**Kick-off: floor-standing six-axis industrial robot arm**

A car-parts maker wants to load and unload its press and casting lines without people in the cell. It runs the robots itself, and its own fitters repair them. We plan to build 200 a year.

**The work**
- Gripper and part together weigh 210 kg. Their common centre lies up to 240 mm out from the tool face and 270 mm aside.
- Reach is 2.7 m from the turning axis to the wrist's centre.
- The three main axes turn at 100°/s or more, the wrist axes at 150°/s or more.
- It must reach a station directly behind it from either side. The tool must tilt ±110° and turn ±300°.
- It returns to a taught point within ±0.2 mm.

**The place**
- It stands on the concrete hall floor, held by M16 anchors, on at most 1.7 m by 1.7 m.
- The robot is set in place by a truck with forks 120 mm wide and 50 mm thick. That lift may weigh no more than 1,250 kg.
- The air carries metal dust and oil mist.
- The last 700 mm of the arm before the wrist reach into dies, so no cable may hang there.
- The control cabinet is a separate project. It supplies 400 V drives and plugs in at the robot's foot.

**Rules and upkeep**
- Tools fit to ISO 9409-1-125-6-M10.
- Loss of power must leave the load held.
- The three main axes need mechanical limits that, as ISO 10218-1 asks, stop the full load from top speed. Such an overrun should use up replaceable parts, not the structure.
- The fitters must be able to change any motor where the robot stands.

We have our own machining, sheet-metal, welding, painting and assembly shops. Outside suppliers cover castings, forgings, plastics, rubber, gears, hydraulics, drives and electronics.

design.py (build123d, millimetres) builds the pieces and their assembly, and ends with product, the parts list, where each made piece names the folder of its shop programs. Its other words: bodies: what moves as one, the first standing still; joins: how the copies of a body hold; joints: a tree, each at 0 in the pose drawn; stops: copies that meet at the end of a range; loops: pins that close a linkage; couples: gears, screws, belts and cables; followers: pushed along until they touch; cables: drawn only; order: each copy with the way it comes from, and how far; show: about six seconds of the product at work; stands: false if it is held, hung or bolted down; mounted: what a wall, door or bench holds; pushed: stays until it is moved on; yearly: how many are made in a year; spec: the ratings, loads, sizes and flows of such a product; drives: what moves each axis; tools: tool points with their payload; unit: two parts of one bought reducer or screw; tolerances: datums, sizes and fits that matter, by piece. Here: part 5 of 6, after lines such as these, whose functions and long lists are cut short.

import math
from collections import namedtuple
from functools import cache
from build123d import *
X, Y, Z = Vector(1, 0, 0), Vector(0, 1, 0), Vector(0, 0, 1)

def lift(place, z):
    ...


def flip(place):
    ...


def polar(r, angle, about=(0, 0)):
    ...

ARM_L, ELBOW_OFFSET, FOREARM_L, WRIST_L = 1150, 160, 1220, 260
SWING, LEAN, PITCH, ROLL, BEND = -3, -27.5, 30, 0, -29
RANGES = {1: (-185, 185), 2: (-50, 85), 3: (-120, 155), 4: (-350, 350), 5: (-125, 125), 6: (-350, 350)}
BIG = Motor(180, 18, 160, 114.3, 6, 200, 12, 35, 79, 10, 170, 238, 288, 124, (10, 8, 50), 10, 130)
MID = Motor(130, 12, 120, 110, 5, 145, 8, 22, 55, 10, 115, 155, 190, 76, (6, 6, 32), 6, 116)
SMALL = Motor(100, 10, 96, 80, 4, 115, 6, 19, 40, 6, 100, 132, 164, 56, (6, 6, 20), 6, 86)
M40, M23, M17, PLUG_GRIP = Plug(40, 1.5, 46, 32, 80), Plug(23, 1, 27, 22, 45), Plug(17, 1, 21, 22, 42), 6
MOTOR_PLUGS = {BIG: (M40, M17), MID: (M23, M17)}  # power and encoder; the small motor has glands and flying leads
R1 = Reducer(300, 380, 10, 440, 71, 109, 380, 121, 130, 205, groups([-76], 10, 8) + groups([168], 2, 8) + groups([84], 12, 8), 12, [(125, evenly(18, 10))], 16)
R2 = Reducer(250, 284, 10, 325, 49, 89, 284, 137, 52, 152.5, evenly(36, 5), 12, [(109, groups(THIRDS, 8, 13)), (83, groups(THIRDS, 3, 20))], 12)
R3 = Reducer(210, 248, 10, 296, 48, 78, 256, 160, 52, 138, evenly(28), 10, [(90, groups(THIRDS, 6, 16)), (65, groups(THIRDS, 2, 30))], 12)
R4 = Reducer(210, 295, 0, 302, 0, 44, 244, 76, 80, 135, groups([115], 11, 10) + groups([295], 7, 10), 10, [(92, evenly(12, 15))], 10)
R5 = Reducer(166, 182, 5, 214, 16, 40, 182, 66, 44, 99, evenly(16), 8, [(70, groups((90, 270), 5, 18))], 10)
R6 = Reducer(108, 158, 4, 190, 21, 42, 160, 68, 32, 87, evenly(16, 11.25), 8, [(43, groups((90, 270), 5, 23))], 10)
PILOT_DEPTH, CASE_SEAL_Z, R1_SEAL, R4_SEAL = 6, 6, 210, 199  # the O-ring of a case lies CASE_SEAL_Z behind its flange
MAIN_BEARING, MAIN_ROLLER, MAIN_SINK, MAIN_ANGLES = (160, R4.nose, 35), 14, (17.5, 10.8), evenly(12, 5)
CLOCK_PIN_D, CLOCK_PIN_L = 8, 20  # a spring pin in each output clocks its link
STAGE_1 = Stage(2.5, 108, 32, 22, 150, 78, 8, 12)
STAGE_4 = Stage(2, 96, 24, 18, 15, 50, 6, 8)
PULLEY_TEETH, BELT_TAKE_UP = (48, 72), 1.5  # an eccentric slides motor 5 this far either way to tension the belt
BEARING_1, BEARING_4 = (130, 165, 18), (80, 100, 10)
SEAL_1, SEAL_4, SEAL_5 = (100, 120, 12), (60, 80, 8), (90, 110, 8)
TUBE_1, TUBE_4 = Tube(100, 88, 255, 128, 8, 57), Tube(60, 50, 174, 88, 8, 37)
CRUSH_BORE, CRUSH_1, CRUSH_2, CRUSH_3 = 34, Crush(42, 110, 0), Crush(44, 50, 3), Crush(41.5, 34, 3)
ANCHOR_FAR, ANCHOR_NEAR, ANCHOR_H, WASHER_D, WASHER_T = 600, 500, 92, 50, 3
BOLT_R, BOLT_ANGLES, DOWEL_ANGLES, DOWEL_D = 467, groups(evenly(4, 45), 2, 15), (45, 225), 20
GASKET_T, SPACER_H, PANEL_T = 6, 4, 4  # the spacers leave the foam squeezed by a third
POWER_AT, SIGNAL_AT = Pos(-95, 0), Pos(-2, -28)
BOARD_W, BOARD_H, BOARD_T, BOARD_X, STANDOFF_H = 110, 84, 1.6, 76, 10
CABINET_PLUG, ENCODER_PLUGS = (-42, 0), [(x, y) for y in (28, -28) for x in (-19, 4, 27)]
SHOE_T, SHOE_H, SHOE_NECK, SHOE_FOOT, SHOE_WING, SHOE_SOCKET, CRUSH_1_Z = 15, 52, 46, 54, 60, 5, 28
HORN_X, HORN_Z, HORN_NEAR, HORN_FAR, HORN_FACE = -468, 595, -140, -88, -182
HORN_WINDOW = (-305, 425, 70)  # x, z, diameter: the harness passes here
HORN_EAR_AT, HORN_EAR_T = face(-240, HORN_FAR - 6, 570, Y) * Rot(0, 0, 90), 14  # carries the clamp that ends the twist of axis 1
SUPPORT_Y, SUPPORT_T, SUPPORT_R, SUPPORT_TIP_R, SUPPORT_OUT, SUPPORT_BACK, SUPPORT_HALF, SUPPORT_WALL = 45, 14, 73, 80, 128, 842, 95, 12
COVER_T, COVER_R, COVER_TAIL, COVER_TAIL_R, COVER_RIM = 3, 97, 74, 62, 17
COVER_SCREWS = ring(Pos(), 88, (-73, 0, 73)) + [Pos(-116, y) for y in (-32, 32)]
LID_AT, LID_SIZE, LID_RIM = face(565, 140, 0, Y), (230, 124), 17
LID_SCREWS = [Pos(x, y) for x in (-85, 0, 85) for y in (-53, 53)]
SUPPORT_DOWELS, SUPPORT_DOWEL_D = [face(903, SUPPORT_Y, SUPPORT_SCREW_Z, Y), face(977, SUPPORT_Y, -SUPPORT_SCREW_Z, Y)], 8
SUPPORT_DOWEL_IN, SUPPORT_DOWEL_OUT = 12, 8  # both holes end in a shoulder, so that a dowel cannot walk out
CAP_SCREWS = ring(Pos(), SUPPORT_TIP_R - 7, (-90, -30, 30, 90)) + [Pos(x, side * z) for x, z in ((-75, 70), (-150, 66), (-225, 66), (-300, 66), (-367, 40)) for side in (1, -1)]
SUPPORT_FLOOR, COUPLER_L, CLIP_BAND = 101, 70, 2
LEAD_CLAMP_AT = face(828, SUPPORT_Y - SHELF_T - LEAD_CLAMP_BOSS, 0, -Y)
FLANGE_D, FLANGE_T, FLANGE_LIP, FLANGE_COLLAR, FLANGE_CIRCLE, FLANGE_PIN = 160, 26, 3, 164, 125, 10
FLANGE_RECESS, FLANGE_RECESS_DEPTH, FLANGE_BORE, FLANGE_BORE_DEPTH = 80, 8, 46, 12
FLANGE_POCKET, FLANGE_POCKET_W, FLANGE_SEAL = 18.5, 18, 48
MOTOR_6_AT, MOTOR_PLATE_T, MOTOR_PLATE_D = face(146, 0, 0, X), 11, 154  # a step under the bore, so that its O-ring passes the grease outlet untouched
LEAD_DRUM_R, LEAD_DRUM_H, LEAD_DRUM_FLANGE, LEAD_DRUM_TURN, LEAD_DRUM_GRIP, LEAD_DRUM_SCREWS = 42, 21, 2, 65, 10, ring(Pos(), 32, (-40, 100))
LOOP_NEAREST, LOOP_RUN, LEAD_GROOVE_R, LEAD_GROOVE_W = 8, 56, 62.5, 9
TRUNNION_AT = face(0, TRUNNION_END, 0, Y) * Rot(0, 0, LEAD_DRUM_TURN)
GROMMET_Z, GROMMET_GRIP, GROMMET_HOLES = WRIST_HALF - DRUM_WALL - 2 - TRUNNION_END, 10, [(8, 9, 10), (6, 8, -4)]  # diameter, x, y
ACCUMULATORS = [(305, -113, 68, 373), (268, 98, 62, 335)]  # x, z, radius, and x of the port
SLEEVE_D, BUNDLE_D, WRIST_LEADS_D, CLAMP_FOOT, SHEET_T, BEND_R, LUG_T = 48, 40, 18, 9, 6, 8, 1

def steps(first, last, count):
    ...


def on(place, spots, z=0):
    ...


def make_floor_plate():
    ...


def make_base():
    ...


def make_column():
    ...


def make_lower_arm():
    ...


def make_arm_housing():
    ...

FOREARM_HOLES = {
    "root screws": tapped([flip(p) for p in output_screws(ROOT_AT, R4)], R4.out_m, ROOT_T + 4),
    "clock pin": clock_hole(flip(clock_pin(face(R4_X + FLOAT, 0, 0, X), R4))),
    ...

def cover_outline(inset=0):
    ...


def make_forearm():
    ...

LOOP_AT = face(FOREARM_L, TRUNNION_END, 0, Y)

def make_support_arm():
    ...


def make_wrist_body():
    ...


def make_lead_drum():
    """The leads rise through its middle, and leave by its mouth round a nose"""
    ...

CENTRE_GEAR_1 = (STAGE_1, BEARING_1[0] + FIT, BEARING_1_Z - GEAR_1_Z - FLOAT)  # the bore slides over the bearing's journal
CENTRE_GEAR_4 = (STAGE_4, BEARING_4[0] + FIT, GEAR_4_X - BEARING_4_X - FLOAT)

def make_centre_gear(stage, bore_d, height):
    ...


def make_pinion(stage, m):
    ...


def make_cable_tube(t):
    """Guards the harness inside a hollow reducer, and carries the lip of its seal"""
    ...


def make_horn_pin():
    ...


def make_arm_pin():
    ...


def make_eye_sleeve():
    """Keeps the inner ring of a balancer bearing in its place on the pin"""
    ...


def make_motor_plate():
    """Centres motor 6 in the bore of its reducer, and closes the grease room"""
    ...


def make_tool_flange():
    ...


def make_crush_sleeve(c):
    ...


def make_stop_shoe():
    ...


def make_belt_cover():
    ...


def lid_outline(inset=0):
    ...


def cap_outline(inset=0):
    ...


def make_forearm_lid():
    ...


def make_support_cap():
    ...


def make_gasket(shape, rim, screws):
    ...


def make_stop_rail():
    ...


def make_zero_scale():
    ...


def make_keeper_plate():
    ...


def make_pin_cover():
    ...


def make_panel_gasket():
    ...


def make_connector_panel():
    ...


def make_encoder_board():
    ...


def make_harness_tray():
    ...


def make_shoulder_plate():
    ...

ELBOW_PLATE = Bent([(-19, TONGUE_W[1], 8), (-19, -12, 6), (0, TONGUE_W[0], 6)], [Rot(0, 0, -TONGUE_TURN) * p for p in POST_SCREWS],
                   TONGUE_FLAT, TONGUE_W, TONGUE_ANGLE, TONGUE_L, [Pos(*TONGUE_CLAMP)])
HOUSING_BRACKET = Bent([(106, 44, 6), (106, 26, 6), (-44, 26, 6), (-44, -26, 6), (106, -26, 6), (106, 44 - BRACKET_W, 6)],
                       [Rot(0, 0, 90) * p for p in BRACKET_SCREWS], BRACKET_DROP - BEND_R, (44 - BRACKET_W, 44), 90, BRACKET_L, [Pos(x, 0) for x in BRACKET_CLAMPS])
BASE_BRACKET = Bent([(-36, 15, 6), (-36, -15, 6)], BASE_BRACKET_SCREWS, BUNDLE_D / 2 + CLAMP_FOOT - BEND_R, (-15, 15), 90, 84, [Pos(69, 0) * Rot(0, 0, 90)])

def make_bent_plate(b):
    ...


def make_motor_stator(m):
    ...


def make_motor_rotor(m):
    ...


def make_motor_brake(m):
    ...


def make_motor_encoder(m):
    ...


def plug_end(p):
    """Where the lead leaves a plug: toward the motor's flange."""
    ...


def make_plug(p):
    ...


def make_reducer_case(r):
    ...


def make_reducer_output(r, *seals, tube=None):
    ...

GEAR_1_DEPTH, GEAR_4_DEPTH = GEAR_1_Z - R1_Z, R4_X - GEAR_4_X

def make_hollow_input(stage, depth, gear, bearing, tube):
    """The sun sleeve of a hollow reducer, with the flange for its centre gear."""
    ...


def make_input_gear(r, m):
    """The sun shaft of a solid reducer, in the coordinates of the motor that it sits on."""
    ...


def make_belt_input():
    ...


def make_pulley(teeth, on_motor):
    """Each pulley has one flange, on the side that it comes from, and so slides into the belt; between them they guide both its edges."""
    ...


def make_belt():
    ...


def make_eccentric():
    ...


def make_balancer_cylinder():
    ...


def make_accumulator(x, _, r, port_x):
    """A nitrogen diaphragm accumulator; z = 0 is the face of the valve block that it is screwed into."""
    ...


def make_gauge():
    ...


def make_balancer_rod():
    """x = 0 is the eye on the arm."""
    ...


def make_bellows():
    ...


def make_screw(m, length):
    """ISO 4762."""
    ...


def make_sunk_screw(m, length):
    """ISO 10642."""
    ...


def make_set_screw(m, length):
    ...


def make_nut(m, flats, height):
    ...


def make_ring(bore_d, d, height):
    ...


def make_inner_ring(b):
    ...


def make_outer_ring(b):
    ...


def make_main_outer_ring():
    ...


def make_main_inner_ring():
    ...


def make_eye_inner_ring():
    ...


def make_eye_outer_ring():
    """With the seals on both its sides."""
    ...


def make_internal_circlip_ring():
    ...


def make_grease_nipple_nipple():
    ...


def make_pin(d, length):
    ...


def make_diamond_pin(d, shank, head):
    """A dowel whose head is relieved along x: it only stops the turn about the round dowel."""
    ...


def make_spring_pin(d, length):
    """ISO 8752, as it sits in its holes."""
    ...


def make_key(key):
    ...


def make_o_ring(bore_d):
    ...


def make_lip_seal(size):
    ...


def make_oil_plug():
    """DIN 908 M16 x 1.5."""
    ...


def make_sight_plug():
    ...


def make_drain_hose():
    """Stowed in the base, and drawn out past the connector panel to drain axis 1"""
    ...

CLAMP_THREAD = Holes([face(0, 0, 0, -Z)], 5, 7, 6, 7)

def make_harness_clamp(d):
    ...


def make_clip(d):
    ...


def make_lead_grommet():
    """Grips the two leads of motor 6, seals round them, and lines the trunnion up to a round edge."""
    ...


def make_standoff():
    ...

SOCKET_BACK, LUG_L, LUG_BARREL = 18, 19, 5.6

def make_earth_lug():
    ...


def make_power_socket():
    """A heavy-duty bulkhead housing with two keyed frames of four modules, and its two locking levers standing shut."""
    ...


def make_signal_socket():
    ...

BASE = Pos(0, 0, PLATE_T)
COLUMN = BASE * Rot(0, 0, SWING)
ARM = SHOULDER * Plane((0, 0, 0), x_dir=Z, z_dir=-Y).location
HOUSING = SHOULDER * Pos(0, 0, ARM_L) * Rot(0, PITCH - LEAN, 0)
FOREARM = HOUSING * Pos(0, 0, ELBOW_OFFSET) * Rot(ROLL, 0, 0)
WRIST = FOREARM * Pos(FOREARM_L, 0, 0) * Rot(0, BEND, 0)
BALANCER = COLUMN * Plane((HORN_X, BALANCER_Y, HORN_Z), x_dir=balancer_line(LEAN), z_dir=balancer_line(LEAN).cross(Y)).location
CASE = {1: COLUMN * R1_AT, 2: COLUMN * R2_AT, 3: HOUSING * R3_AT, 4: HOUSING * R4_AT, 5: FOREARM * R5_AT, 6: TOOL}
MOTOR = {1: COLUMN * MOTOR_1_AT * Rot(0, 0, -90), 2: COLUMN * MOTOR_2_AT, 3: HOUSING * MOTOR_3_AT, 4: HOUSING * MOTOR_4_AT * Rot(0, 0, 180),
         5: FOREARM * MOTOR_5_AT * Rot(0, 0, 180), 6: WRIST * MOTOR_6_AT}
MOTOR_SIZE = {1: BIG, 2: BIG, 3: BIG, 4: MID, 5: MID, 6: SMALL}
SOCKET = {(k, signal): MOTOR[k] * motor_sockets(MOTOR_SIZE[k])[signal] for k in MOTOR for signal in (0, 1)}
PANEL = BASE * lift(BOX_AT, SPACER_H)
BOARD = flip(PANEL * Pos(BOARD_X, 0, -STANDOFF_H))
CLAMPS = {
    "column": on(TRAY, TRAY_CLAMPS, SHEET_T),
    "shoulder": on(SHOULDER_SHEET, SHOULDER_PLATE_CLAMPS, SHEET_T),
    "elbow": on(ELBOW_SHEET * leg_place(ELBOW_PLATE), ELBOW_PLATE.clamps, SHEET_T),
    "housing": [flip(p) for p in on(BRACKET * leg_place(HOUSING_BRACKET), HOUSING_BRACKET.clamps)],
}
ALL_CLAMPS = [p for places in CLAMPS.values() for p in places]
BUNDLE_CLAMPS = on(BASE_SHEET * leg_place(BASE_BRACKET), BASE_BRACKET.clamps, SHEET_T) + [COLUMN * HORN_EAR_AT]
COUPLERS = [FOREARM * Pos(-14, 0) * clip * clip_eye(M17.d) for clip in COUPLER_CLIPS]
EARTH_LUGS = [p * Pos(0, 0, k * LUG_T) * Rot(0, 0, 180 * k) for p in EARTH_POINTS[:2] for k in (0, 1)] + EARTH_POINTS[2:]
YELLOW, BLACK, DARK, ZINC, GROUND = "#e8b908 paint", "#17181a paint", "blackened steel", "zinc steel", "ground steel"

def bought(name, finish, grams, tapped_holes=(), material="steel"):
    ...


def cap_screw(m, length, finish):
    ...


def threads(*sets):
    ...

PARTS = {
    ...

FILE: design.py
    "Harness clamp": (["column"] * 2 + ["lower arm"] * 3 + ["arm housing"] * 2, ALL_CLAMPS, bought("hinged steel conduit clamp 48 with M6 boss and rubber cable insert", BLACK, 70, threads(CLAMP_THREAD))),
    "Clamp screw, thread lock": (["column"] * 2 + ["lower arm"] * 3 + ["arm housing"] * 2 + ["base"], [flip(lift(p, -SHEET_T)) for p in ALL_CLAMPS + BUNDLE_CLAMPS[:1]], cap_screw(6, 12, DARK)),
    "Bundle clamp": (["base", "column"], BUNDLE_CLAMPS, bought("hinged rubber-lined cable clamp 40 with M6 boss", BLACK, 55, threads(CLAMP_THREAD))),
    "Horn clamp screw, thread lock": ("column", [flip(lift(BUNDLE_CLAMPS[1], -HORN_EAR_T))], cap_screw(6, 20, DARK)),
    "Lead clamp": ("forearm", [FOREARM * LEAD_CLAMP_AT], bought("hinged rubber-lined cable clamp 18 with M6 boss", BLACK, 30, threads(CLAMP_THREAD))),
    "Lead clamp screw": ("forearm", on(FOREARM, FOREARM_HOLES["clamp screw"].places), cap_screw(6, 30, DARK)),
}
AT = {name: places for name, (_, places, _) in PARTS.items()}

if __name__ == "__main__":
    assembly = Compound(children=[
        *[place * make_floor_plate() for place in AT["Floor plate"]],  # Floor plate
        *[place * make_pin(16, ANCHOR_H) for place in AT["Anchor stud"]],  # Anchor stud
        *[place * make_ring(17, WASHER_D, WASHER_T) for place in AT["Anchor washer"]],  # Anchor washer
        *[place * make_nut(16, 24, 14.8) for place in AT["Anchor nut"]],  # Anchor nut
        *[place * make_pin(DOWEL_D, 50) for place in AT["Base dowel"]],  # Base dowel
        *[place * make_diamond_pin(DOWEL_D, 20, 30) for place in AT["Base diamond pin"]],  # Base diamond pin
        *[place * make_base() for place in AT["Base"]],  # Base
        *[place * make_screw(24, 50) for place in AT["Base bolt"]],  # Base bolt
        *[place * make_stop_shoe() for place in AT["Stop shoe"]],  # Stop shoe
        *[place * make_crush_sleeve(CRUSH_1) for place in AT["Axis 1 crush tube"]],  # Axis 1 crush tube
        *[place * make_stop_rail() for place in AT["Stop rail"]],  # Stop rail
        *[place * make_sunk_screw(6, 20) for place in AT["Stop rail screw"]],  # Stop rail screw
        *[place * make_spring_pin(CLOCK_PIN_D, CLOCK_PIN_L) for place in AT["Clock pin"]],  # Clock pin
        *[place * make_zero_scale() for place in AT["Zero scale"]],  # Zero scale
        *[place * make_panel_gasket() for place in AT["Panel gasket"]],  # Panel gasket
        *[place * make_ring(6.4, 10, SPACER_H) for place in AT["Panel spacer"]],  # Panel spacer
        *[place * make_connector_panel() for place in AT["Connector panel"]],  # Connector panel
        *[place * make_screw(6, 16) for place in AT["Panel screw"]],  # Panel screw
        *[place * make_power_socket() for place in AT["Power socket"]],  # Power socket
        *[place * make_signal_socket() for place in AT["Signal socket"]],  # Signal socket
        *[place * make_screw(5, 8) for place in AT["Socket screw"]],  # Socket screw
        *[place * make_screw(3, 6) for place in AT["Signal socket screw"]],  # Signal socket screw
        *[place * make_earth_lug() for place in AT["Earth lug"]],  # Earth lug
        *[place * make_screw(6, 10) for place in AT["Earth screw, thread lock"]],  # Earth screw, thread lock
        *[place * make_screw(6, 20) for place in AT["Earth stud"]],  # Earth stud
        *[place * make_nut(6, 10, 5.2) for place in AT["Earth nut"]],  # Earth nut
        *[place * make_standoff() for place in AT["Standoff"]],  # Standoff
        *[place * make_screw(3, 6) for place in AT["Standoff screw"]],  # Standoff screw
        *[place * make_encoder_board() for place in AT["Encoder board"]],  # Encoder board
        *[place * make_screw(3, 6) for place in AT["Board screw"]],  # Board screw
        *[place * make_reducer_output(R1, R1_SEAL, tube=TUBE_1) for place in AT["Reducer 1 output"]],  # Reducer 1 output
        *[place * make_reducer_case(R1) for place in AT["Reducer 1 case"]],  # Reducer 1 case
        *[place * make_hollow_input(STAGE_1, GEAR_1_DEPTH, CENTRE_GEAR_1, BEARING_1, TUBE_1) for place in AT["Reducer 1 input"]],  # Reducer 1 input
        *[place * make_o_ring(R1.pilot - 5) for place in AT["Reducer 1 O-ring"]],  # Reducer 1 O-ring
        *[place * make_o_ring(R1_SEAL) for place in AT["Base O-ring"]],  # Base O-ring
        *[place * make_drain_hose() for place in AT["Drain hose"]],  # Drain hose
        *[place * make_screw(16, 55) for place in AT["Axis 1 output screw"]],  # Axis 1 output screw
        *[place * make_screw(12, 110) for place in AT["Axis 1 case screw"]],  # Axis 1 case screw
        *[place * make_cable_tube(TUBE_1) for place in AT["Axis 1 cable tube"]],  # Axis 1 cable tube
        *[place * make_o_ring(TUBE_1.d - 5) for place in AT["Axis 1 tube O-ring"]],  # Axis 1 tube O-ring
        *[place * make_screw(5, 16) for place in AT["Axis 1 tube screw"]],  # Axis 1 tube screw
        *[place * make_centre_gear(*CENTRE_GEAR_1) for place in AT["Axis 1 centre gear"]],  # Axis 1 centre gear
        *[place * make_screw(8, 35) for place in AT["Axis 1 gear screw, thread lock"]],  # Axis 1 gear screw, thread lock
        *[place * make_inner_ring(BEARING_1) for place in AT["Axis 1 gear bearing inner ring"]],  # Axis 1 gear bearing inner ring
        *[place * make_outer_ring(BEARING_1) for place in AT["Axis 1 gear bearing outer ring"]],  # Axis 1 gear bearing outer ring
        *[place * make_lip_seal(SEAL_1) for place in AT["Axis 1 shaft seal"]],  # Axis 1 shaft seal
        *[place * make_column() for place in AT["Column"]],  # Column
        *[place * make_motor_stator(BIG) for place in AT["Main motor stator"]],  # Main motor stator
        *[place * make_motor_rotor(BIG) for place in AT["Main motor rotor"]],  # Main motor rotor
        *[place * make_motor_brake(BIG) for place in AT["Main motor brake"]],  # Main motor brake
        *[place * make_motor_encoder(BIG) for place in AT["Main motor encoder"]],  # Main motor encoder
        *[place * make_plug(M40) for place in AT["Main power plug"]],  # Main power plug
        *[place * make_plug(M23) for place in AT["Wrist power plug"]],  # Wrist power plug
        *[place * make_plug(M17) for place in AT["Encoder plug"]],  # Encoder plug
        *[place * make_key(BIG.key) for place in AT["Main motor key"]],  # Main motor key
        *[place * make_screw(12, 35) for place in AT["Main motor screw"]],  # Main motor screw
        *[place * make_o_ring(BIG.seal) for place in AT["Large O-ring"]],  # Large O-ring
        *[place * make_pinion(STAGE_1, BIG) for place in AT["Axis 1 pinion"]],  # Axis 1 pinion
        *[place * make_ring(10.5, 44, 4) for place in AT["Axis 1 pinion washer"]],  # Axis 1 pinion washer
        *[place * make_screw(10, 25) for place in AT["Axis 1 pinion screw, thread lock"]],  # Axis 1 pinion screw, thread lock
        *[place * make_reducer_case(R2) for place in AT["Reducer 2 case"]],  # Reducer 2 case
        *[place * make_reducer_output(R2, SMALL.seal) for place in AT["Reducer 2 output"]],  # Reducer 2 output
        *[place * make_input_gear(R2, BIG) for place in AT["Reducer 2 input"]],  # Reducer 2 input
        *[place * make_o_ring(R2.pilot - 5) for place in AT["Reducer 2 O-ring"]],  # Reducer 2 O-ring
        *[place * make_screw(12, 60) for place in AT["Axis 2 case screw"]],  # Axis 2 case screw
        *[place * make_screw(12, 50) for place in AT["Axis 2 output screw"]],  # Axis 2 output screw
        *[place * make_screw(10, 110) for place in AT["Input gear screw, thread lock"]],  # Input gear screw, thread lock
        *[place * make_o_ring(SMALL.seal) for place in AT["Small O-ring"]],  # Small O-ring
        *[place * make_oil_plug() for place in AT["Oil plug"]],  # Oil plug
        *[place * make_crush_sleeve(CRUSH_2) for place in AT["Axis 2 crush sleeve"]],  # Axis 2 crush sleeve
        *[place * make_crush_sleeve(CRUSH_3) for place in AT["Axis 3 crush sleeve"]],  # Axis 3 crush sleeve
        *[place * make_screw(8, 12) for place in AT["Crush sleeve screw, thread lock"]],  # Crush sleeve screw, thread lock
        *[place * make_lower_arm() for place in AT["Lower arm"]],  # Lower arm
        *[place * make_horn_pin() for place in AT["Horn pin"]],  # Horn pin
        *[place * make_keeper_plate() for place in AT["Keeper plate"]],  # Keeper plate
        *[place * make_screw(8, 16) for place in AT["Keeper screw, thread lock"]],  # Keeper screw, thread lock
        *[place * make_balancer_cylinder() for place in AT["Balancer cylinder"]],  # Balancer cylinder
        *[place * make_accumulator(*ACCUMULATORS[0]) for place in AT["Balancer lower accumulator"]],  # Balancer lower accumulator
        *[place * make_accumulator(*ACCUMULATORS[1]) for place in AT["Balancer upper accumulator"]],  # Balancer upper accumulator
        *[place * make_gauge() for place in AT["Balancer gauge"]],  # Balancer gauge
        *[place * make_balancer_rod() for place in AT["Balancer rod"]],  # Balancer rod
        *[place * make_bellows() for place in AT["Balancer bellows"]],  # Balancer bellows
        *[place * make_eye_outer_ring() for place in AT["Eye bearing outer ring"]],  # Eye bearing outer ring
        *[place * make_eye_inner_ring() for place in AT["Eye bearing inner ring"]],  # Eye bearing inner ring
        *[place * make_internal_circlip_ring() for place in AT["Eye circlip"]],  # Eye circlip
        *[place * make_eye_sleeve() for place in AT["Eye sleeve"]],  # Eye sleeve
        *[place * make_grease_nipple_nipple() for place in AT["Grease nipple"]],  # Grease nipple
        *[place * make_arm_pin() for place in AT["Arm pin"]],  # Arm pin
        *[place * make_pin_cover() for place in AT["Pin cover"]],  # Pin cover
        *[place * make_screw(6, 12) for place in AT["Pin cover screw, thread lock"]],  # Pin cover screw, thread lock
        *[place * make_arm_housing() for place in AT["Arm housing"]],  # Arm housing
        *[place * make_reducer_case(R3) for place in AT["Reducer 3 case"]],  # Reducer 3 case
        *[place * make_reducer_output(R3, SMALL.seal) for place in AT["Reducer 3 output"]],  # Reducer 3 output
        *[place * make_input_gear(R3, BIG) for place in AT["Reducer 3 input"]],  # Reducer 3 input
        *[place * make_o_ring(R3.pilot - 5) for place in AT["Reducer 3 O-ring"]],  # Reducer 3 O-ring
        *[place * make_screw(10, 50) for place in AT["Axis 3 case screw"]],  # Axis 3 case screw
        *[place * make_screw(12, 45) for place in AT["Axis 3 output screw"]],  # Axis 3 output screw
        *[place * make_reducer_case(R4) for place in AT["Reducer 4 case"]],  # Reducer 4 case
        *[place * make_reducer_output(R4, R4_SEAL, tube=TUBE_4) for place in AT["Reducer 4 output"]],  # Reducer 4 output
        *[place * make_hollow_input(STAGE_4, GEAR_4_DEPTH, CENTRE_GEAR_4, BEARING_4, TUBE_4) for place in AT["Reducer 4 input"]],  # Reducer 4 input
        *[place * make_o_ring(R4.pilot - 5) for place in AT["Reducer 4 O-ring"]],  # Reducer 4 O-ring
        *[place * make_main_outer_ring() for place in AT["Axis 4 main bearing outer ring"]],  # Axis 4 main bearing outer ring
        *[place * make_main_inner_ring() for place in AT["Axis 4 main bearing inner ring"]],  # Axis 4 main bearing inner ring
        *[place * make_screw(10, 40) for place in AT["Axis 4 bearing screw, thread lock"]],  # Axis 4 bearing screw, thread lock
        *[place * make_screw(10, 70) for place in AT["Axis 4 case screw"]],  # Axis 4 case screw
        *[place * make_ring(10.5, 20, 2) for place in AT["Axis 4 case washer"]],  # Axis 4 case washer
        *[place * make_screw(10, 130) for place in AT["Axis 4 output screw, thread sealant"]],  # Axis 4 output screw, thread sealant
        *[place * make_o_ring(MAIN_BEARING[0] - 5) for place in AT["Inner root O-ring"]],  # Inner root O-ring
        *[place * make_o_ring(R4_SEAL) for place in AT["Outer root O-ring"]],  # Outer root O-ring
        *[place * make_centre_gear(*CENTRE_GEAR_4) for place in AT["Axis 4 centre gear"]],  # Axis 4 centre gear
        *[place * make_screw(6, 25) for place in AT["Axis 4 gear screw, thread lock"]],  # Axis 4 gear screw, thread lock
        *[place * make_inner_ring(BEARING_4) for place in AT["Axis 4 gear bearing inner ring"]],  # Axis 4 gear bearing inner ring
        *[place * make_outer_ring(BEARING_4) for place in AT["Axis 4 gear bearing outer ring"]],  # Axis 4 gear bearing outer ring
        *[place * make_cable_tube(TUBE_4) for place in AT["Axis 4 cable tube"]],  # Axis 4 cable tube
        *[place * make_o_ring(TUBE_4.d - 5) for place in AT["Axis 4 tube O-ring"]],  # Axis 4 tube O-ring
        *[place * make_screw(5, 16) for place in AT["Axis 4 tube screw, thread lock"]],  # Axis 4 tube screw, thread lock
        *[place * make_lip_seal(SEAL_4) for place in AT["Axis 4 shaft seal"]],  # Axis 4 shaft seal
        *[place * make_motor_stator(MID) for place in AT["Wrist motor stator"]],  # Wrist motor stator
        *[place * make_motor_rotor(MID) for place in AT["Wrist motor rotor"]],  # Wrist motor rotor
        *[place * make_motor_brake(MID) for place in AT["Wrist motor brake"]],  # Wrist motor brake
        *[place * make_motor_encoder(MID) for place in AT["Wrist motor encoder"]],  # Wrist motor encoder
        *[place * make_key(MID.key) for place in AT["Wrist motor key"]],  # Wrist motor key
        *[place * make_screw(8, 25) for place in AT["Axis 4 motor screw"]],  # Axis 4 motor screw
        *[place * make_ring(6.4, 13, 3) for place in AT["Axis 5 motor washer"]],  # Axis 5 motor washer
        *[place * make_screw(6, 30) for place in AT["Axis 5 motor screw, thread lock"]],  # Axis 5 motor screw, thread lock
        *[place * make_o_ring(MID.seal) for place in AT["Axis 4 O-ring"]],  # Axis 4 O-ring
        *[place * make_pinion(STAGE_4, MID) for place in AT["Axis 4 pinion"]],  # Axis 4 pinion
        *[place * make_ring(6.4, 30, 3) for place in AT["Axis 4 pinion washer"]],  # Axis 4 pinion washer
        *[place * make_screw(6, 16) for place in AT["Axis 4 pinion screw, thread lock"]],  # Axis 4 pinion screw, thread lock
        *[place * make_forearm() for place in AT["Forearm"]],  # Forearm
        *[place * make_forearm_lid() for place in AT["Forearm lid"]],  # Forearm lid
        *[place * make_screw(5, 12) for place in AT["Lid screw"]],  # Lid screw
        *[place * make_gasket(lid_outline, LID_RIM - 1, LID_SCREWS) for place in AT["Lid gasket"]],  # Lid gasket
        *[place * make_reducer_case(R5) for place in AT["Reducer 5 case"]],  # Reducer 5 case
        *[place * make_reducer_output(R5) for place in AT["Reducer 5 output"]],  # Reducer 5 output
        *[place * make_belt_input() for place in AT["Reducer 5 input"]],  # Reducer 5 input
        *[place * make_screw(8, 40) for place in AT["Axis 5 case screw"]],  # Axis 5 case screw
        *[place * make_screw(10, 70) for place in AT["Axis 5 output screw"]],  # Axis 5 output screw
        *[place * make_key(SMALL.key) for place in AT["Short key"]],  # Short key
        *[place * make_pulley(PULLEY_TEETH[0], True) for place in AT["Motor pulley"]],  # Motor pulley
        *[place * make_pulley(PULLEY_TEETH[1], False) for place in AT["Reducer pulley"]],  # Reducer pulley
        *[place * make_screw(6, 16) for place in AT["Pulley screw, thread lock"]],  # Pulley screw, thread lock
        *[place * make_belt() for place in AT["Timing belt"]],  # Timing belt
        *[place * make_eccentric() for place in AT["Belt eccentric"]],  # Belt eccentric
        *[place * make_screw(6, 30) for place in AT["Eccentric screw"]],  # Eccentric screw
        *[place * make_belt_cover() for place in AT["Belt cover"]],  # Belt cover
        *[place * make_sunk_screw(5, 12) for place in AT["Cover screw"]],  # Cover screw
        *[place * make_gasket(cover_outline, COVER_RIM, COVER_SCREWS) for place in AT["Cover gasket"]],  # Cover gasket
        *[place * make_sight_plug() for place in AT["Sight plug"]],  # Sight plug
        *[place * make_support_arm() for place in AT["Support arm"]],  # Support arm
        *[place * make_pin(SUPPORT_DOWEL_D, SUPPORT_DOWEL_IN + SUPPORT_DOWEL_OUT) for place in AT["Support dowel"]],  # Support dowel
        *[place * make_diamond_pin(SUPPORT_DOWEL_D, SUPPORT_DOWEL_IN, SUPPORT_DOWEL_OUT) for place in AT["Support diamond pin"]],  # Support diamond pin
        *[place * make_screw(10, 30) for place in AT["Support screw"]],  # Support screw
        *[place * make_lip_seal(SEAL_5) for place in AT["Axis 5 shaft seal"]],  # Axis 5 shaft seal
        *[place * make_lead_grommet() for place in AT["Lead grommet"]],  # Lead grommet
        *[place * make_lead_drum() for place in AT["Lead drum"]],  # Lead drum
        *[place * make_screw(5, 20) for place in AT["Lead drum screw, thread lock"]],  # Lead drum screw, thread lock
        *[place * make_clip(M17.d) for place in AT["Coupler clip"]],  # Coupler clip
        *[place * make_pin(M17.d, COUPLER_L) for place in AT["Axis 6 coupler"]],  # Axis 6 coupler
        *[place * make_screw(5, 10) for place in AT["Clip screw, thread lock"]],  # Clip screw, thread lock
        *[place * make_support_cap() for place in AT["Support cap"]],  # Support cap
        *[place * make_screw(5, 12) for place in AT["Cap screw"]],  # Cap screw
        *[place * make_gasket(cap_outline, SUPPORT_WALL, CAP_SCREWS) for place in AT["Cap gasket"]],  # Cap gasket
        *[place * make_wrist_body() for place in AT["Wrist body"]],  # Wrist body
        *[place * make_motor_plate() for place in AT["Motor plate"]],  # Motor plate
        *[place * make_ring(6.7, 11, 1) for place in AT["Bonded seal"]],  # Bonded seal
        *[place * make_screw(6, 20) for place in AT["Motor plate screw"]],  # Motor plate screw
        *[place * make_motor_stator(SMALL) for place in AT["Axis 6 motor stator"]],  # Axis 6 motor stator
        *[place * make_motor_rotor(SMALL) for place in AT["Axis 6 motor rotor"]],  # Axis 6 motor rotor
        *[place * make_motor_brake(SMALL) for place in AT["Axis 6 motor brake"]],  # Axis 6 motor brake
        *[place * make_motor_encoder(SMALL) for place in AT["Axis 6 motor encoder"]],  # Axis 6 motor encoder
        *[place * make_screw(6, 20) for place in AT["Axis 6 motor screw, thread sealant"]],  # Axis 6 motor screw, thread sealant
        *[place * make_reducer_case(R6) for place in AT["Reducer 6 case"]],  # Reducer 6 case
        *[place * make_reducer_output(R6, FLANGE_SEAL) for place in AT["Reducer 6 output"]],  # Reducer 6 output
        *[place * make_input_gear(R6, SMALL) for place in AT["Reducer 6 input"]],  # Reducer 6 input
        *[place * make_screw(6, 40) for place in AT["Axis 6 input screw, thread lock"]],  # Axis 6 input screw, thread lock
        *[place * make_o_ring(R6.pilot - 5) for place in AT["Reducer 6 O-ring"]],  # Reducer 6 O-ring
        *[place * make_o_ring(MOTOR_PLATE_D - 5) for place in AT["Motor plate O-ring"]],  # Motor plate O-ring
        *[place * make_screw(8, 35) for place in AT["Axis 6 case screw"]],  # Axis 6 case screw
        *[place * make_o_ring(FLANGE_SEAL) for place in AT["Flange O-ring"]],  # Flange O-ring
        *[place * make_tool_flange() for place in AT["Tool flange"]],  # Tool flange
        *[place * make_screw(10, 25) for place in AT["Axis 6 output screw, thread lock"]],  # Axis 6 output screw, thread lock
        *[place * make_set_screw(8, 8) for place in AT["Grease plug, thread sealant"]],  # Grease plug, thread sealant
        *[place * make_harness_tray() for place in AT["Harness tray"]],  # Harness tray
        *[place * make_shoulder_plate() for place in AT["Shoulder plate"]],  # Shoulder plate
        *[place * make_bent_plate(ELBOW_PLATE) for place in AT["Elbow plate"]],  # Elbow plate
        *[place * make_bent_plate(HOUSING_BRACKET) for place in AT["Housing bracket"]],  # Housing bracket
        *[place * make_bent_plate(BASE_BRACKET) for place in AT["Base bracket"]],  # Base bracket
        *[place * make_screw(8, 16) for place in AT["Base bracket screw, thread lock"]],  # Base bracket screw, thread lock
        *[place * make_screw(8, 16) for place in AT["Tray screw, thread lock"]],  # Tray screw, thread lock
        *[place * make_screw(8, 16) for place in AT["Hub plate screw, thread lock"]],  # Hub plate screw, thread lock
        *[place * make_screw(8, 16) for place in AT["Bracket screw, thread lock"]],  # Bracket screw, thread lock
        *[place * make_harness_clamp(SLEEVE_D) for place in AT["Harness clamp"]],  # Harness clamp
        *[place * make_screw(6, 12) for place in AT["Clamp screw, thread lock"]],  # Clamp screw, thread lock
        *[place * make_harness_clamp(BUNDLE_D) for place in AT["Bundle clamp"]],  # Bundle clamp
        *[place * make_screw(6, 20) for place in AT["Horn clamp screw, thread lock"]],  # Horn clamp screw, thread lock
        *[place * make_harness_clamp(WRIST_LEADS_D) for place in AT["Lead clamp"]],  # Lead clamp
        *[place * make_screw(6, 30) for place in AT["Lead clamp screw"]],  # Lead clamp screw
    ])


def copies(*names):
    return [f"{name}-{k + 1}" for name in names for k in range(len(AT[name]))]


def up(place):
    return Plane(place).z_dir


def spot(copy):
    name, _, number = copy.rpartition("-")
    return AT[name][int(number) - 1]


BODIES = {"base": []}
for piece, (carrier, places, _) in PARTS.items():
    for copy, body in zip(copies(piece), [carrier] * len(places) if isinstance(carrier, str) else carrier):
        BODIES.setdefault(body, []).append(copy)


def hinge(name, carrier, moves, place, axis=None, **more):
    return {"name": name, "type": "hinge", "on": carrier, "moves": moves, "at": list(place.position), "axis": list(axis or up(place)), **more}


LINKS = ["base", "column", "lower arm", "arm housing", "forearm", "wrist", "flange"]
AXES = {1: Z, 2: -up(CASE[2]), 3: -up(CASE[3]), 4: up(CASE[4]), 5: up(CASE[5]), 6: up(CASE[6])}
MOTOR_COPY = {1: "Main motor {}-1", 2: "Main motor {}-2", 3: "Main motor {}-3", 4: "Wrist motor {}-1", 5: "Wrist motor {}-2", 6: "Axis 6 motor {}-1"}


# ---- Order of assembly
def put(what, way=None, travel=130):
    """One step: pieces (all their copies), single copies or groups; screws come along their own axis."""
    names = [c for w in ([what] if isinstance(what, str) else what) for c in (copies(w) if w in AT else [w])]
    return {"put": names, "from": list(way or up(spot(names[0]))), "travel": travel}


def group(name, first, *more):
    return {"group": name, "steps": [{"put": put(first, Z)["put"]}, *more]}


def reducer(k):
    """The hollow reducers come with their sun sleeves loose."""
    return [f"Reducer {k} {part}" for part in ("case", "output") + ("input",) * (k not in (1, 4))]


def geared_sleeve(k):
    """A sun sleeve takes its gear on the bench, and stands on the press's anvil for its bearing, before it goes into its reducer."""
    return group(f"sleeve {k}", f"Reducer {k} input", put(f"Axis {k} centre gear"), put(f"Axis {k} gear screw, thread lock"),
                 put([f"Axis {k} gear bearing {part} ring" for part in ("inner", "outer")]))


def o_ring(copy):
    return {"put": [copy], "in_place": "opened"}


def sealed_reducer(k, *more):
    return group(f"reducer {k}", reducer(k), o_ring(f"Reducer {k} O-ring-1"), put(f"Clock pin-{k}"), *more)


def sealed_tube(k):
    return group(f"tube {k}", f"Axis {k} cable tube", o_ring(f"Axis {k} tube O-ring-1"))


def motor_group(k, key, *on_shaft):
    """A motor on the bench takes its key, and then what goes over its shaft."""
    return group(f"motor {k}", [MOTOR_COPY[k].format(part) for part in ("stator", "rotor", "brake", "encoder")], put(key, travel=100),
                 *(put(piece, up(MOTOR[k])) for piece in on_shaft))


def fit_motor(k, screws):
    return [put(f"@motor {k}", -up(MOTOR[k]), 400), put(screws, travel=400)]


def clamp_group(name, plate, *numbers):
    return group(name, plate, put([f"Harness clamp-{k}" for k in numbers], travel=70), put([f"Clamp screw, thread lock-{k}" for k in numbers], travel=30))


def plug_in(*names):
    """The plugs of motors 1 to 5 come along their motors, and are pushed onto the sockets."""
    return [{"put": [copy], "path": [list(up(spot(copy)) * (PLUG_GRIP + 2)), list(-up(MOTOR[k]) * 400)]} for k, copy in enumerate(copies(*names), 1)]


MAIN_SCREWS, ELBOW_SCALE = copies("Main motor screw"), "Zero scale-6"
NEAR, FORWARD, FAR, OUT = up(CASE[2]), up(CASE[4]), up(CASE[5]), up(CASE[6])
# The input gears of axes 2, 3 and 6 go in here with their reducers; the fitter screws each to its motor on the bench, and it
# comes out with that motor. The harness is threaded and plugged before the support arm, panel and lids go on
ORDER = [
    {"put": ["Floor plate-1"]}, put("Anchor stud"), put("Anchor washer"), put("Anchor nut"), put(["Base dowel", "Base diamond pin"]),
    sealed_reducer(1), sealed_tube(1), group("slider", "Stop shoe-1", put("Axis 1 crush tube"), put("Stop shoe-2", -Y)),
    group("base", "Base", put("@slider", Z), *({"put": [rail], "path": [list(side * (SHOE_WING - SHOE_NECK / 2 + 3)), list(Z * 100)]} for rail, side in zip(copies("Stop rail"), (X, -X))), put("Stop rail screw"),
          put("Base O-ring", Z), put("@reducer 1", Z, 200), put("Axis 1 output screw", travel=220),
          put("@tube 1", -Z, 420), put("Axis 1 tube screw", travel=180),
          *(put(name, travel=180) for name in ("Earth lug-3", "Earth lug-4", "Earth screw, thread lock-1", "Base bracket", "Base bracket screw, thread lock")),
          put("Bundle clamp-1", -Z), put("Clamp screw, thread lock-8", travel=30), put("Drain hose", travel=180)),
    put("@base", Z), put("Base bolt"),
    geared_sleeve(1), put("@sleeve 1", Z, 230),
    group("column", "Column", put("Bundle clamp-2"), put("Horn clamp screw, thread lock")),
    put("@column", Z, 200), put("Axis 1 case screw"), put("Axis 1 shaft seal", Z),
    motor_group(1, "Main motor key-1", "Large O-ring-1", "Axis 1 pinion", "Axis 1 pinion washer", "Axis 1 pinion screw, thread lock"), *fit_motor(1, MAIN_SCREWS[:4]),
    sealed_reducer(2), put("@reducer 2", NEAR, 400), put("Axis 2 case screw"),
    motor_group(2, "Main motor key-2", "Large O-ring-2"), *fit_motor(2, MAIN_SCREWS[4:8]), put("Input gear screw, thread lock-1", travel=200),
    *(put(f"Oil plug-{k}") for k in (1, 2, 3)), put("Axis 2 crush sleeve-1"), put("Crush sleeve screw, thread lock-1"), put("Horn pin"),
    group("lower arm", "Lower arm", *map(put, copies("Axis 2 crush sleeve", "Axis 3 crush sleeve")[1:] + copies("Crush sleeve screw, thread lock")[1:])),
    put("Small O-ring-1"), put("@lower arm", NEAR, 400), put("Axis 2 output screw", travel=350),
    put("Earth lug-5", travel=300), put("Earth screw, thread lock-2", travel=300),
    group("balancer", ["Balancer cylinder", "Balancer rod"], {"put": ["Balancer bellows-1"], "in_place": "opened"},
          *(put([f"Eye bearing outer ring-{k}", f"Eye bearing inner ring-{k}"]) for k in (1, 2)), put("Eye circlip"), *map(put, copies("Eye sleeve", "Grease nipple"))),
    {**put("@balancer", NEAR, 300), "turn": {"at": list(BALANCER.position), "axis": list(AXES[2]), "angle": 9}},
    *({"put": [copy], "path": [list(up(spot(copy)) * 60), list(side * 150)]} for copy, side in zip(copies("Balancer lower accumulator", "Balancer upper accumulator"), (NEAR, Z))),
    put("Balancer gauge"),
    put("Arm pin", travel=260), put("Pin cover"), put("Pin cover screw, thread lock"), put("Keeper plate"), put("Keeper screw, thread lock"),
    sealed_reducer(3), sealed_tube(4), geared_sleeve(4),
    sealed_reducer(4, put("@tube 4", FORWARD, 230), put("Axis 4 tube screw, thread lock"), put("Outer root O-ring-1"),
                   put(["Axis 4 main bearing outer ring", "Axis 4 main bearing inner ring"]), put("Axis 4 bearing screw, thread lock"), o_ring("Inner root O-ring-1")),
    group("forearm", "Forearm", put("Outer root O-ring-2"), put("@reducer 4", -FORWARD), put("Axis 4 output screw, thread sealant", travel=220), put("@sleeve 4", -FORWARD, 160)),
    motor_group(3, "Main motor key-3", "Large O-ring-3"),
    motor_group(4, "Wrist motor key-1", "Axis 4 O-ring", "Axis 4 pinion", "Axis 4 pinion washer", "Axis 4 pinion screw, thread lock"),
    group("arm housing", "Arm housing", put("@reducer 3", NEAR, 250), put("Axis 3 case screw"),
          put("@forearm", FORWARD, 250), put("Axis 4 case washer", travel=400), put("Axis 4 case screw", travel=400),
          put("Axis 4 shaft seal", -FORWARD), *(put(f"Oil plug-{k}", travel=60) for k in (4, 5, 6, 7)), *fit_motor(4, "Axis 4 motor screw"),
          *fit_motor(3, MAIN_SCREWS[8:]), put("Input gear screw, thread lock-2", travel=200), put("Small O-ring-2"), put(ELBOW_SCALE, travel=20)),
    put("@arm housing", -NEAR, 400), put("Axis 3 output screw", travel=300),
    put(reducer(5), FAR, 300), put("Axis 5 case screw"), put("Clock pin-5"),
    {"put": ["Lead clamp-1"], "path": [list(-FAR * 3), list(FORWARD * 130), list(FAR * 150)]}, put("Lead clamp screw"),

    # The belt is pushed along its slot from the cover's opening first; each pulley then slides into the slack loop, watched through the sight hole, and the
    # eccentric tensions it. In service only the belt cover and the support cap come off: the motor backs out of the loop by 9 on its slackened screws.
    {"put": ["Timing belt-1"], "in_place": "threaded"},
    motor_group(5, "Wrist motor key-2", "Motor pulley", "Pulley screw, thread lock-1"), put("@motor 5", FAR, 400),
    {"put": ["Short key-1"], "path": [list(up(spot("Short key-1")) * 5), list(-FAR * 130)]}, put("Reducer pulley"), put("Pulley screw, thread lock-2"),
    *(put(name, travel=400) for name in ("Belt eccentric", "Eccentric screw", "Axis 5 motor washer", "Axis 5 motor screw, thread lock")),
    motor_group(6, "Short key-2", "Small O-ring-3", "Motor plate"),
    group("motor 6 on its plate", "@motor 6", put("Axis 6 motor screw, thread sealant", travel=200), o_ring("Motor plate O-ring-1")),
    sealed_reducer(6),
    group("wrist", "Wrist body", put("@motor 6 on its plate", OUT, 260), put("Bonded seal"), put("Motor plate screw"), put("@reducer 6", OUT),
          put("Axis 6 case screw"), put("Axis 6 input screw, thread lock"), put("Flange O-ring"), put("Tool flange"), put("Axis 6 output screw, thread lock"),
          *map(put, copies("Grease plug, thread sealant")), put("Lead grommet")),
    put("@wrist", FAR, 300), put("Axis 5 output screw"),
    *plug_in("Main power plug", "Wrist power plug"), *plug_in("Encoder plug"),
    group("support arm", "Support arm", put("Axis 5 shaft seal")), put(["Support dowel", "Support diamond pin"]), put("@support arm", FAR), put("Support screw"),
    put("Lead drum"), put("Lead drum screw, thread lock"),
    *(group(f"coupler {k}", f"Axis 6 coupler-{k}", put(f"Coupler clip-{k}", FORWARD)) for k in (1, 2)),
    put("@coupler 1", FAR), put("@coupler 2", FAR), put("Clip screw, thread lock"),
    clamp_group("tray", "Harness tray", 1, 2), put("@tray", NEAR, 300), put("Tray screw, thread lock", travel=30),
    clamp_group("shoulder plate", "Shoulder plate", 3, 4), put("@shoulder plate", NEAR, 260),
    clamp_group("elbow plate", "Elbow plate", 5), put("@elbow plate", NEAR, 200), put("Hub plate screw, thread lock", travel=220),
    clamp_group("bracket", "Housing bracket", 6, 7), {"put": ["@bracket"], "path": [list(NEAR * 2), list(-up(HOUSING) * 20), list(NEAR * 150)]}, put("Bracket screw, thread lock"),
    group("panel", "Connector panel", put(["Power socket", "Signal socket"]), put(["Socket screw", "Signal socket screw"]), put("Earth lug-1"), put("Earth lug-2"), put("Earth stud"), put("Earth nut"),
          put("Standoff", -up(PANEL)), put("Standoff screw"), put("Encoder board"), put("Board screw")),
    put("Panel gasket"), put("Panel spacer"), put("@panel", up(PANEL)), put("Panel screw"),
    *map(put, ("Cover gasket", "Belt cover", "Cover screw", "Sight plug", "Lid gasket", "Forearm lid", "Lid screw", "Cap gasket", "Support cap", "Cap screw")),
    *(put(copy, travel=20) for copy in copies("Zero scale") if copy != ELBOW_SCALE),
]


# ---- Harness: the way that the cables take, link by link
def way(body, frame, *points):
    return [(body, (frame * Pos(*p)).position) for p in points]


def gripped(body, clamp, d, heading=1):
    """Straight through a clamp."""
    return way(body, clamp, (-7 * heading, 0, d / 2 + CLAMP_FOOT), (7 * heading, 0, d / 2 + CLAMP_FOOT))


def clamped(body, name):
    return [point for clamp in CLAMPS[name] for point in gripped(body, clamp, SLEEVE_D)]


PANEL_SLACK = way("base", BASE, (-275, 10, 129), *((*polar(55, a, (-214, 31)), z) for a, z in zip(steps(175, 27, 4), steps(124, 52, 4))), (-136, 18, 52))  # lets the panel come off
# The sleeved bundle rises through axis 1 and arches over to the horn. It is 1120 long between its clamps, and so twists by 165 degrees a metre at most.
ARCH_Z, ARCH_END = 660, lift(HORN_EAR_AT, BUNDLE_D / 2 + CLAMP_FOOT).position
ARCH = [(ARCH_END.X * u, ARCH_END.Y * u, ARCH_Z + math.hypot(ARCH_END.X, ARCH_END.Y) * v) for u, v in (polar(0.5, a, (0.5, 0)) for a in steps(180, 0, 4))]
UP_AXIS_1 = (gripped("base", BUNDLE_CLAMPS[0], BUNDLE_D, -1) + way("base", BASE, (-28, 0, 76), (0, 0, 135), (0, 0, 200))
             + way("column", COLUMN, (0, 0, 392), (0, 0, 570), *ARCH) + gripped("column", BUNDLE_CLAMPS[1], BUNDLE_D))
ROUND_COLUMN = way("column", COLUMN, (-244, -56, 520), (-263, -48, 468), (-292, -69, 434), (HORN_WINDOW[0], HORN_NEAR + 26, HORN_WINDOW[1]),
                   (-292, -200, 412), (-235, -295, 403), (-160, -366, 404))
SHOULDER_LOOP = clamped("column", "column") + way("column", COLUMN, (245, -376, 372), (335, -370, 362), (388, -360, 440), (372, -340, 570)) + clamped("lower arm", "shoulder")
IN_LOWER_ARM = way("lower arm", ARM, (150, -20, 312), (300, 90, 290), (460, 125, 305), (690, 110, 335), (900, 45, 375), (1000, 5, 396), (1065, 2, 400))
ELBOW_LOOP = (clamped("lower arm", "elbow") + way("lower arm", ARM, (1170, -8, 471), (1176, -28, 503), (1134, -83, 543), (1010, -118, 496), (925, -150, 430), (875, -158, 320), (850, -150, 205))
              + clamped("arm housing", "housing") + way("arm housing", HOUSING, (322, 8, -40), (262, 46, -36)))
# The leads of motors 5 and 6 loop behind axis 4 and run on through the forearm in a sleeve that is set to a spiral, which winds and unwinds with the axis.
# They are 2390 long between their clamps: 146 degrees a metre at most.
SPIRAL_R, SPIRAL_X, SPIRAL_TURN, SPIRAL_RUN_IN = 66, (545, 685), 810, [(125, 0, 0), (78, 15, 115), (42, 42, 82), (16, 62, 44)]  # run-in: x, radius and angle from each end
SPIRAL = ([(SPIRAL_X[0] - x, *polar(r, -a)) for x, r, a in SPIRAL_RUN_IN] + [(x, *polar(SPIRAL_R, a)) for x, a in zip(steps(*SPIRAL_X, 15), steps(0, SPIRAL_TURN, 15))]
          + [(SPIRAL_X[1] + x, *polar(r, SPIRAL_TURN + a)) for x, r, a in SPIRAL_RUN_IN[:1:-1]])
THROUGH_AXIS_4 = (way("arm housing", HOUSING, (180, 30, 30), (110, 12, 105), (30, 8, 140), (-22, -14, 172), (-18, -62, 192), (25, -88, 196), (80, -68, 186),
                      (130, -25, 168), (175, -3, 161), (212, 0, ELBOW_OFFSET), (260, 0, ELBOW_OFFSET))
                  + way("forearm", FOREARM, (380, 0, 0), *SPIRAL, (775, -22, -4)) + gripped("forearm", FOREARM * LEAD_CLAMP_AT, WRIST_LEADS_D))
TRUNK = UP_AXIS_1 + ROUND_COLUMN + SHOULDER_LOOP + IN_LOWER_ARM + ELBOW_LOOP
# The flying leads of motor 6 are laced one above the other: their height over the trunnion, the radius that they bend over by, and their way to the couplers
FLYING_LEADS = [(6.2, 25, [(-183, 48), (-206, 22), (-217, -8), (-232, -27)]), (13.4, 20, [(-190, 46), (-225, 35)])]
POWER_D, SIGNAL_D, EARTH_D = {1: 14, 2: 14, 3: 14, 4: 9, 5: 9, 6: 8}, 6, 4
POWER_TERMINALS = {1: (30, -18), 2: (30, 18), 3: (5, 18), 4: (5, -18), 5: (-20, -18), 6: (-20, 18)}  # on the back of the power socket
# Where the power and the encoder lead of each motor lie in the bundle, as radius and angle
IN_BUNDLE = {1: ((8.1, 90), (16.5, 122)), 2: ((8.1, 210), (16.5, 178)), 3: ((8.1, 330), (16.5, 298)), 4: ((13.2, 150), (16.5, 58)), 5: ((13.2, 30), (16.5, 2)), 6: ((13.2, 270), (16.5, 242))}
IN_AXIS_4 = {5: ((4.4, 0), (6, 97)), 6: ((4.3, 180), (6, 263))}


def branch(k, side):
    """From the bundle to the plug of motor k; side is 1 for power and -1 for the encoder."""
    return {1: way("column", COLUMN, *([(-233, -79, 526), (-209, -79, 469), (-194, -41, 450), (-194, 0, 470), (-210, 9, 537)] if side > 0 else [(-222, -62, 525), (-185, -42, 520), (-166, -30, 560)])),
            2: way("column", COLUMN * Pos(0, 8 * side), (-226, -70, 505), (-165, -70, 468), (-50, -66, 490), (45, -42, 545), (85, 50, 600), (130, 150, 645), (218, 215, 670)),
            3: way("arm housing", HOUSING, (181, 46, 17 * side - 14), (124, 85 - 10 * side, 23 * side)),
            4: way("arm housing", HOUSING, (190, 46, 40 + 8 * side), (165, 36 + 6 * side, 135), (128, 44 + 4 * side, 168 - 15 * side)),
            5: way("forearm", FOREARM, (852, -19, -5 * side), (875, -10, -12 * side)),
            6: way("forearm", FOREARM, (856, -14, 12 * side), (868, 12, 30 * side), (867, 50, 36 * side), (868, 86, 34 * side), (877, 106, 33 * side))}[k]


def cable(d, finish, points):
    """A cable through points, each with the direction of the arc from the point before to the one after."""
    ways = [(b[1] - a[1]) / (b[1] - a[1]).length ** 2 for a, b in zip(points, points[1:])]
    tangents = [(u + v).normalized() for u, v in zip(ways[:1] + ways, ways + ways[-1:])]
    return {"d": d, "finish": finish, "through": [[body, list(p), list(t)] for (body, p), t in zip(points, tangents)]}


def beside(points, r, angle):
    """The same way, at its own place in the bundle."""
    laid, u, (a, b) = [], Y, polar(r, angle)
    for (body, p), (_, _, t) in zip(points, cable(0, "", points)["through"]):
        t = Vector(t)
        u = (u - t * u.dot(t)).normalized()
        laid.append((body, p + u * a + t.cross(u) * b))
    return laid


def lead_cable(k, signal, points):
    return cable(SIGNAL_D if signal else POWER_D[k], "green rubber" if signal else "orange rubber", points)


def coupler_end(signal, end):
    """Where a lead leaves a coupler of motor 6, toward the wrist (1) or the elbow (-1)."""
    return [("forearm", COUPLERS[signal].position + FORWARD * end * (COUPLER_L / 2 + out)) for out in (2, 0)]


def lead(k, signal):
    """The power lead (three phases, earth, brake pair) or the encoder lead of motor k."""
    start = BOARD * Pos(*ENCODER_PLUGS[k - 1], BOARD_T + 6) if signal else flip(PANEL * POWER_AT * Pos(*POWER_TERMINALS[k], PANEL_T - SOCKET_BACK))
    points = way("base", start, (0, 0, 0), (0, 0, 45 if signal else 10)) + beside(PANEL_SLACK + (UP_AXIS_1 if k < 3 else TRUNK), *IN_BUNDLE[k][signal])[2 * signal:]
    points += (beside(THROUGH_AXIS_4, *IN_AXIS_4[k][signal]) if k > 4 else []) + branch(k, -1 if signal else 1)
    if k == 6:
        return lead_cable(k, signal, points + coupler_end(signal, -1))
    end = SOCKET[k, signal] * plug_end(MOTOR_PLUGS[MOTOR_SIZE[k]][signal])
    return lead_cable(k, signal, points + way(LINKS[(1, 1, 3, 3, 4)[k - 1]], end, (0, 0, 3), (0, 0, 0)))


def flying_lead(signal):
    """From its gland through the grommet, out of the drum's mouth and round it, through the U-loop and the groove to its coupler."""
    (d, x, y), (z, rise, tail) = GROMMET_HOLES[signal], FLYING_LEADS[signal]
    r, out = LEAD_DRUM_R + d / 2, x - rise
    nose = (r ** 2 - out ** 2 - y ** 2) / (2 * (r - y))  # the arc that runs from the mouth onto the drum
    on_drum, off_drum = math.degrees(math.atan2(y - nose, out)) + 360, 450 - BEND - LEAD_DRUM_TURN
    rising = [(x, y, GROMMET_Z), (x, y, GROMMET_Z + 2)] + [(u, y, v) for u, v in (polar(rise, a, (out, z - rise)) for a in (0, 30, 60))]
    wound = [polar(nose, a, (out, y - nose)) for a in steps(90, on_drum, 5)] + [polar(r, a) for a in steps(on_drum, off_drum, 5)[1:]]
    turn, middle = (r + LOOP_RUN) / 2, (-LOOP_NEAREST - r * math.radians(BEND - RANGES[5][0]) / 2, (r - LOOP_RUN) / 2)
    laid = [(-LOOP_NEAREST / 2, r)] + [polar(turn, a, middle) for a in steps(90, 270, 5)]
    laid += [polar(LEAD_GROOVE_R, a) for a in steps(-90, 90, 6)] + [(-8, LEAD_GROOVE_R - 0.3), (-140, LOOP_RUN), (-150, LOOP_RUN - 0.5), *tail]
    points = way("wrist", SOCKET[6, 1 - signal], (0, 0, 0), (0, 0, 2)) + way("wrist", WRIST * TRUNNION_AT, *rising, *((*p, z) for p in wound))
    return lead_cable(6, signal, points + way("forearm", FOREARM * LOOP_AT, *((*p, z) for p in laid)) + coupler_end(signal, 1))


def lug_end(k):
    """Where a wire leaves earth lug k."""
    return way("lower arm" if k == 5 else "base", EARTH_LUGS[k - 1], (LUG_L - 1, 0, 3), (LUG_L + 2, 0, 10))


EARTH_WIRES = [
    way("base", PANEL * POWER_AT, (37, 32, PANEL_T - SOCKET_BACK), (48, 38, -30), (80, 46, -26)) + lug_end(1)[::-1],
    lug_end(2) + way("base", BASE, (-335, 9, 106), (-270, -62, 106), (-140, -85, 108), (-60, -90, 114)) + lug_end(4)[::-1],
    lug_end(3) + way("base", BASE, (35, -90, 100), (-40, -90, 60), (-165, -40, 50), (-182, 15, 44)) + beside(PANEL_SLACK + UP_AXIS_1 + ROUND_COLUMN + SHOULDER_LOOP, 17.3, 330)[len(PANEL_SLACK) - 1:]
    + way("lower arm", ARM, (125, -22, 320), (140, -12, 288), (132, 4, 230), (84, 2, 170)) + lug_end(5)[::-1],
]


# ---- Tolerances of the castings
# A boring mill would bore the seats over 100 across. Here the reducer and motor pilots of axes 2 and 3 are ground in line in one holding, with the motor's face;
# the others are circled with an end mill, gauged, and brought into H7 by its offset
def limits(seats, dowel_holes=(), datums=(), placed=(), coaxial=None):
    """Pilots and bearing seats are H7. Dowel holes keep their position, and so do the placed seats, from the datum seats.

    The pilot of the coaxial motor runs true to the datum pilot, and its face lies parallel to the datum face."""
    def point(s):
        return list((lift(s.place, s.height - 2 * s.lead) if s.lead else s.place * Pos(s.core / 2 + 7, 0)).position)

    zones = {**dict.fromkeys(placed, SEAT_POSITION), f"{coaxial} pilot": COAXIAL}
    bores = [{"at": point(s), "d": s.d, "size": "H7", **({"position": zones[name]} if name in zones else {})} for name, s in seats.items() if s.lead]
    dowels = [{"at": list(lift(p, -5).position), "d": SUPPORT_DOWEL_D, "size": "H7", "position": 0.06} for p in dowel_holes]
    faces = [{"at": point(seats[f"{coaxial} face"]), "place": PARALLEL}] if coaxial else []
    return {"general": "ISO 2768-mK", "features": bores + dowels + faces, **({"datums": [point(seats[name]) for name in datums]} if datums else {})}


SEAT_POSITION = 0.1  # holds the centres of a gear stage within 0.1, which changes its backlash of 0.2 by 0.07
COAXIAL, PARALLEL = 0.04, 0.02  # the sun gears of reducers 2 and 3 stand on their motors' shafts
FLANGE_LIMITS = {"general": "ISO 2768-mK", "features": [{"at": [0, 0, FLANGE_T / 2], "d": FLANGE_D, "size": "h8"}, {"at": [0, 0, FLANGE_T - 4], "d": FLANGE_RECESS, "size": "H7"},
                                                       {"at": [FLANGE_CIRCLE / 2, 0, FLANGE_T - 5], "d": FLANGE_PIN, "size": "H7", "position": 0.1}]}

product = {
    "name": "Six-axis industrial robot arm, 210 kg payload",
    "yearly": 200,
    "pieces": {name: entry for name, (_, _, entry) in PARTS.items()},
    "bodies": BODIES,
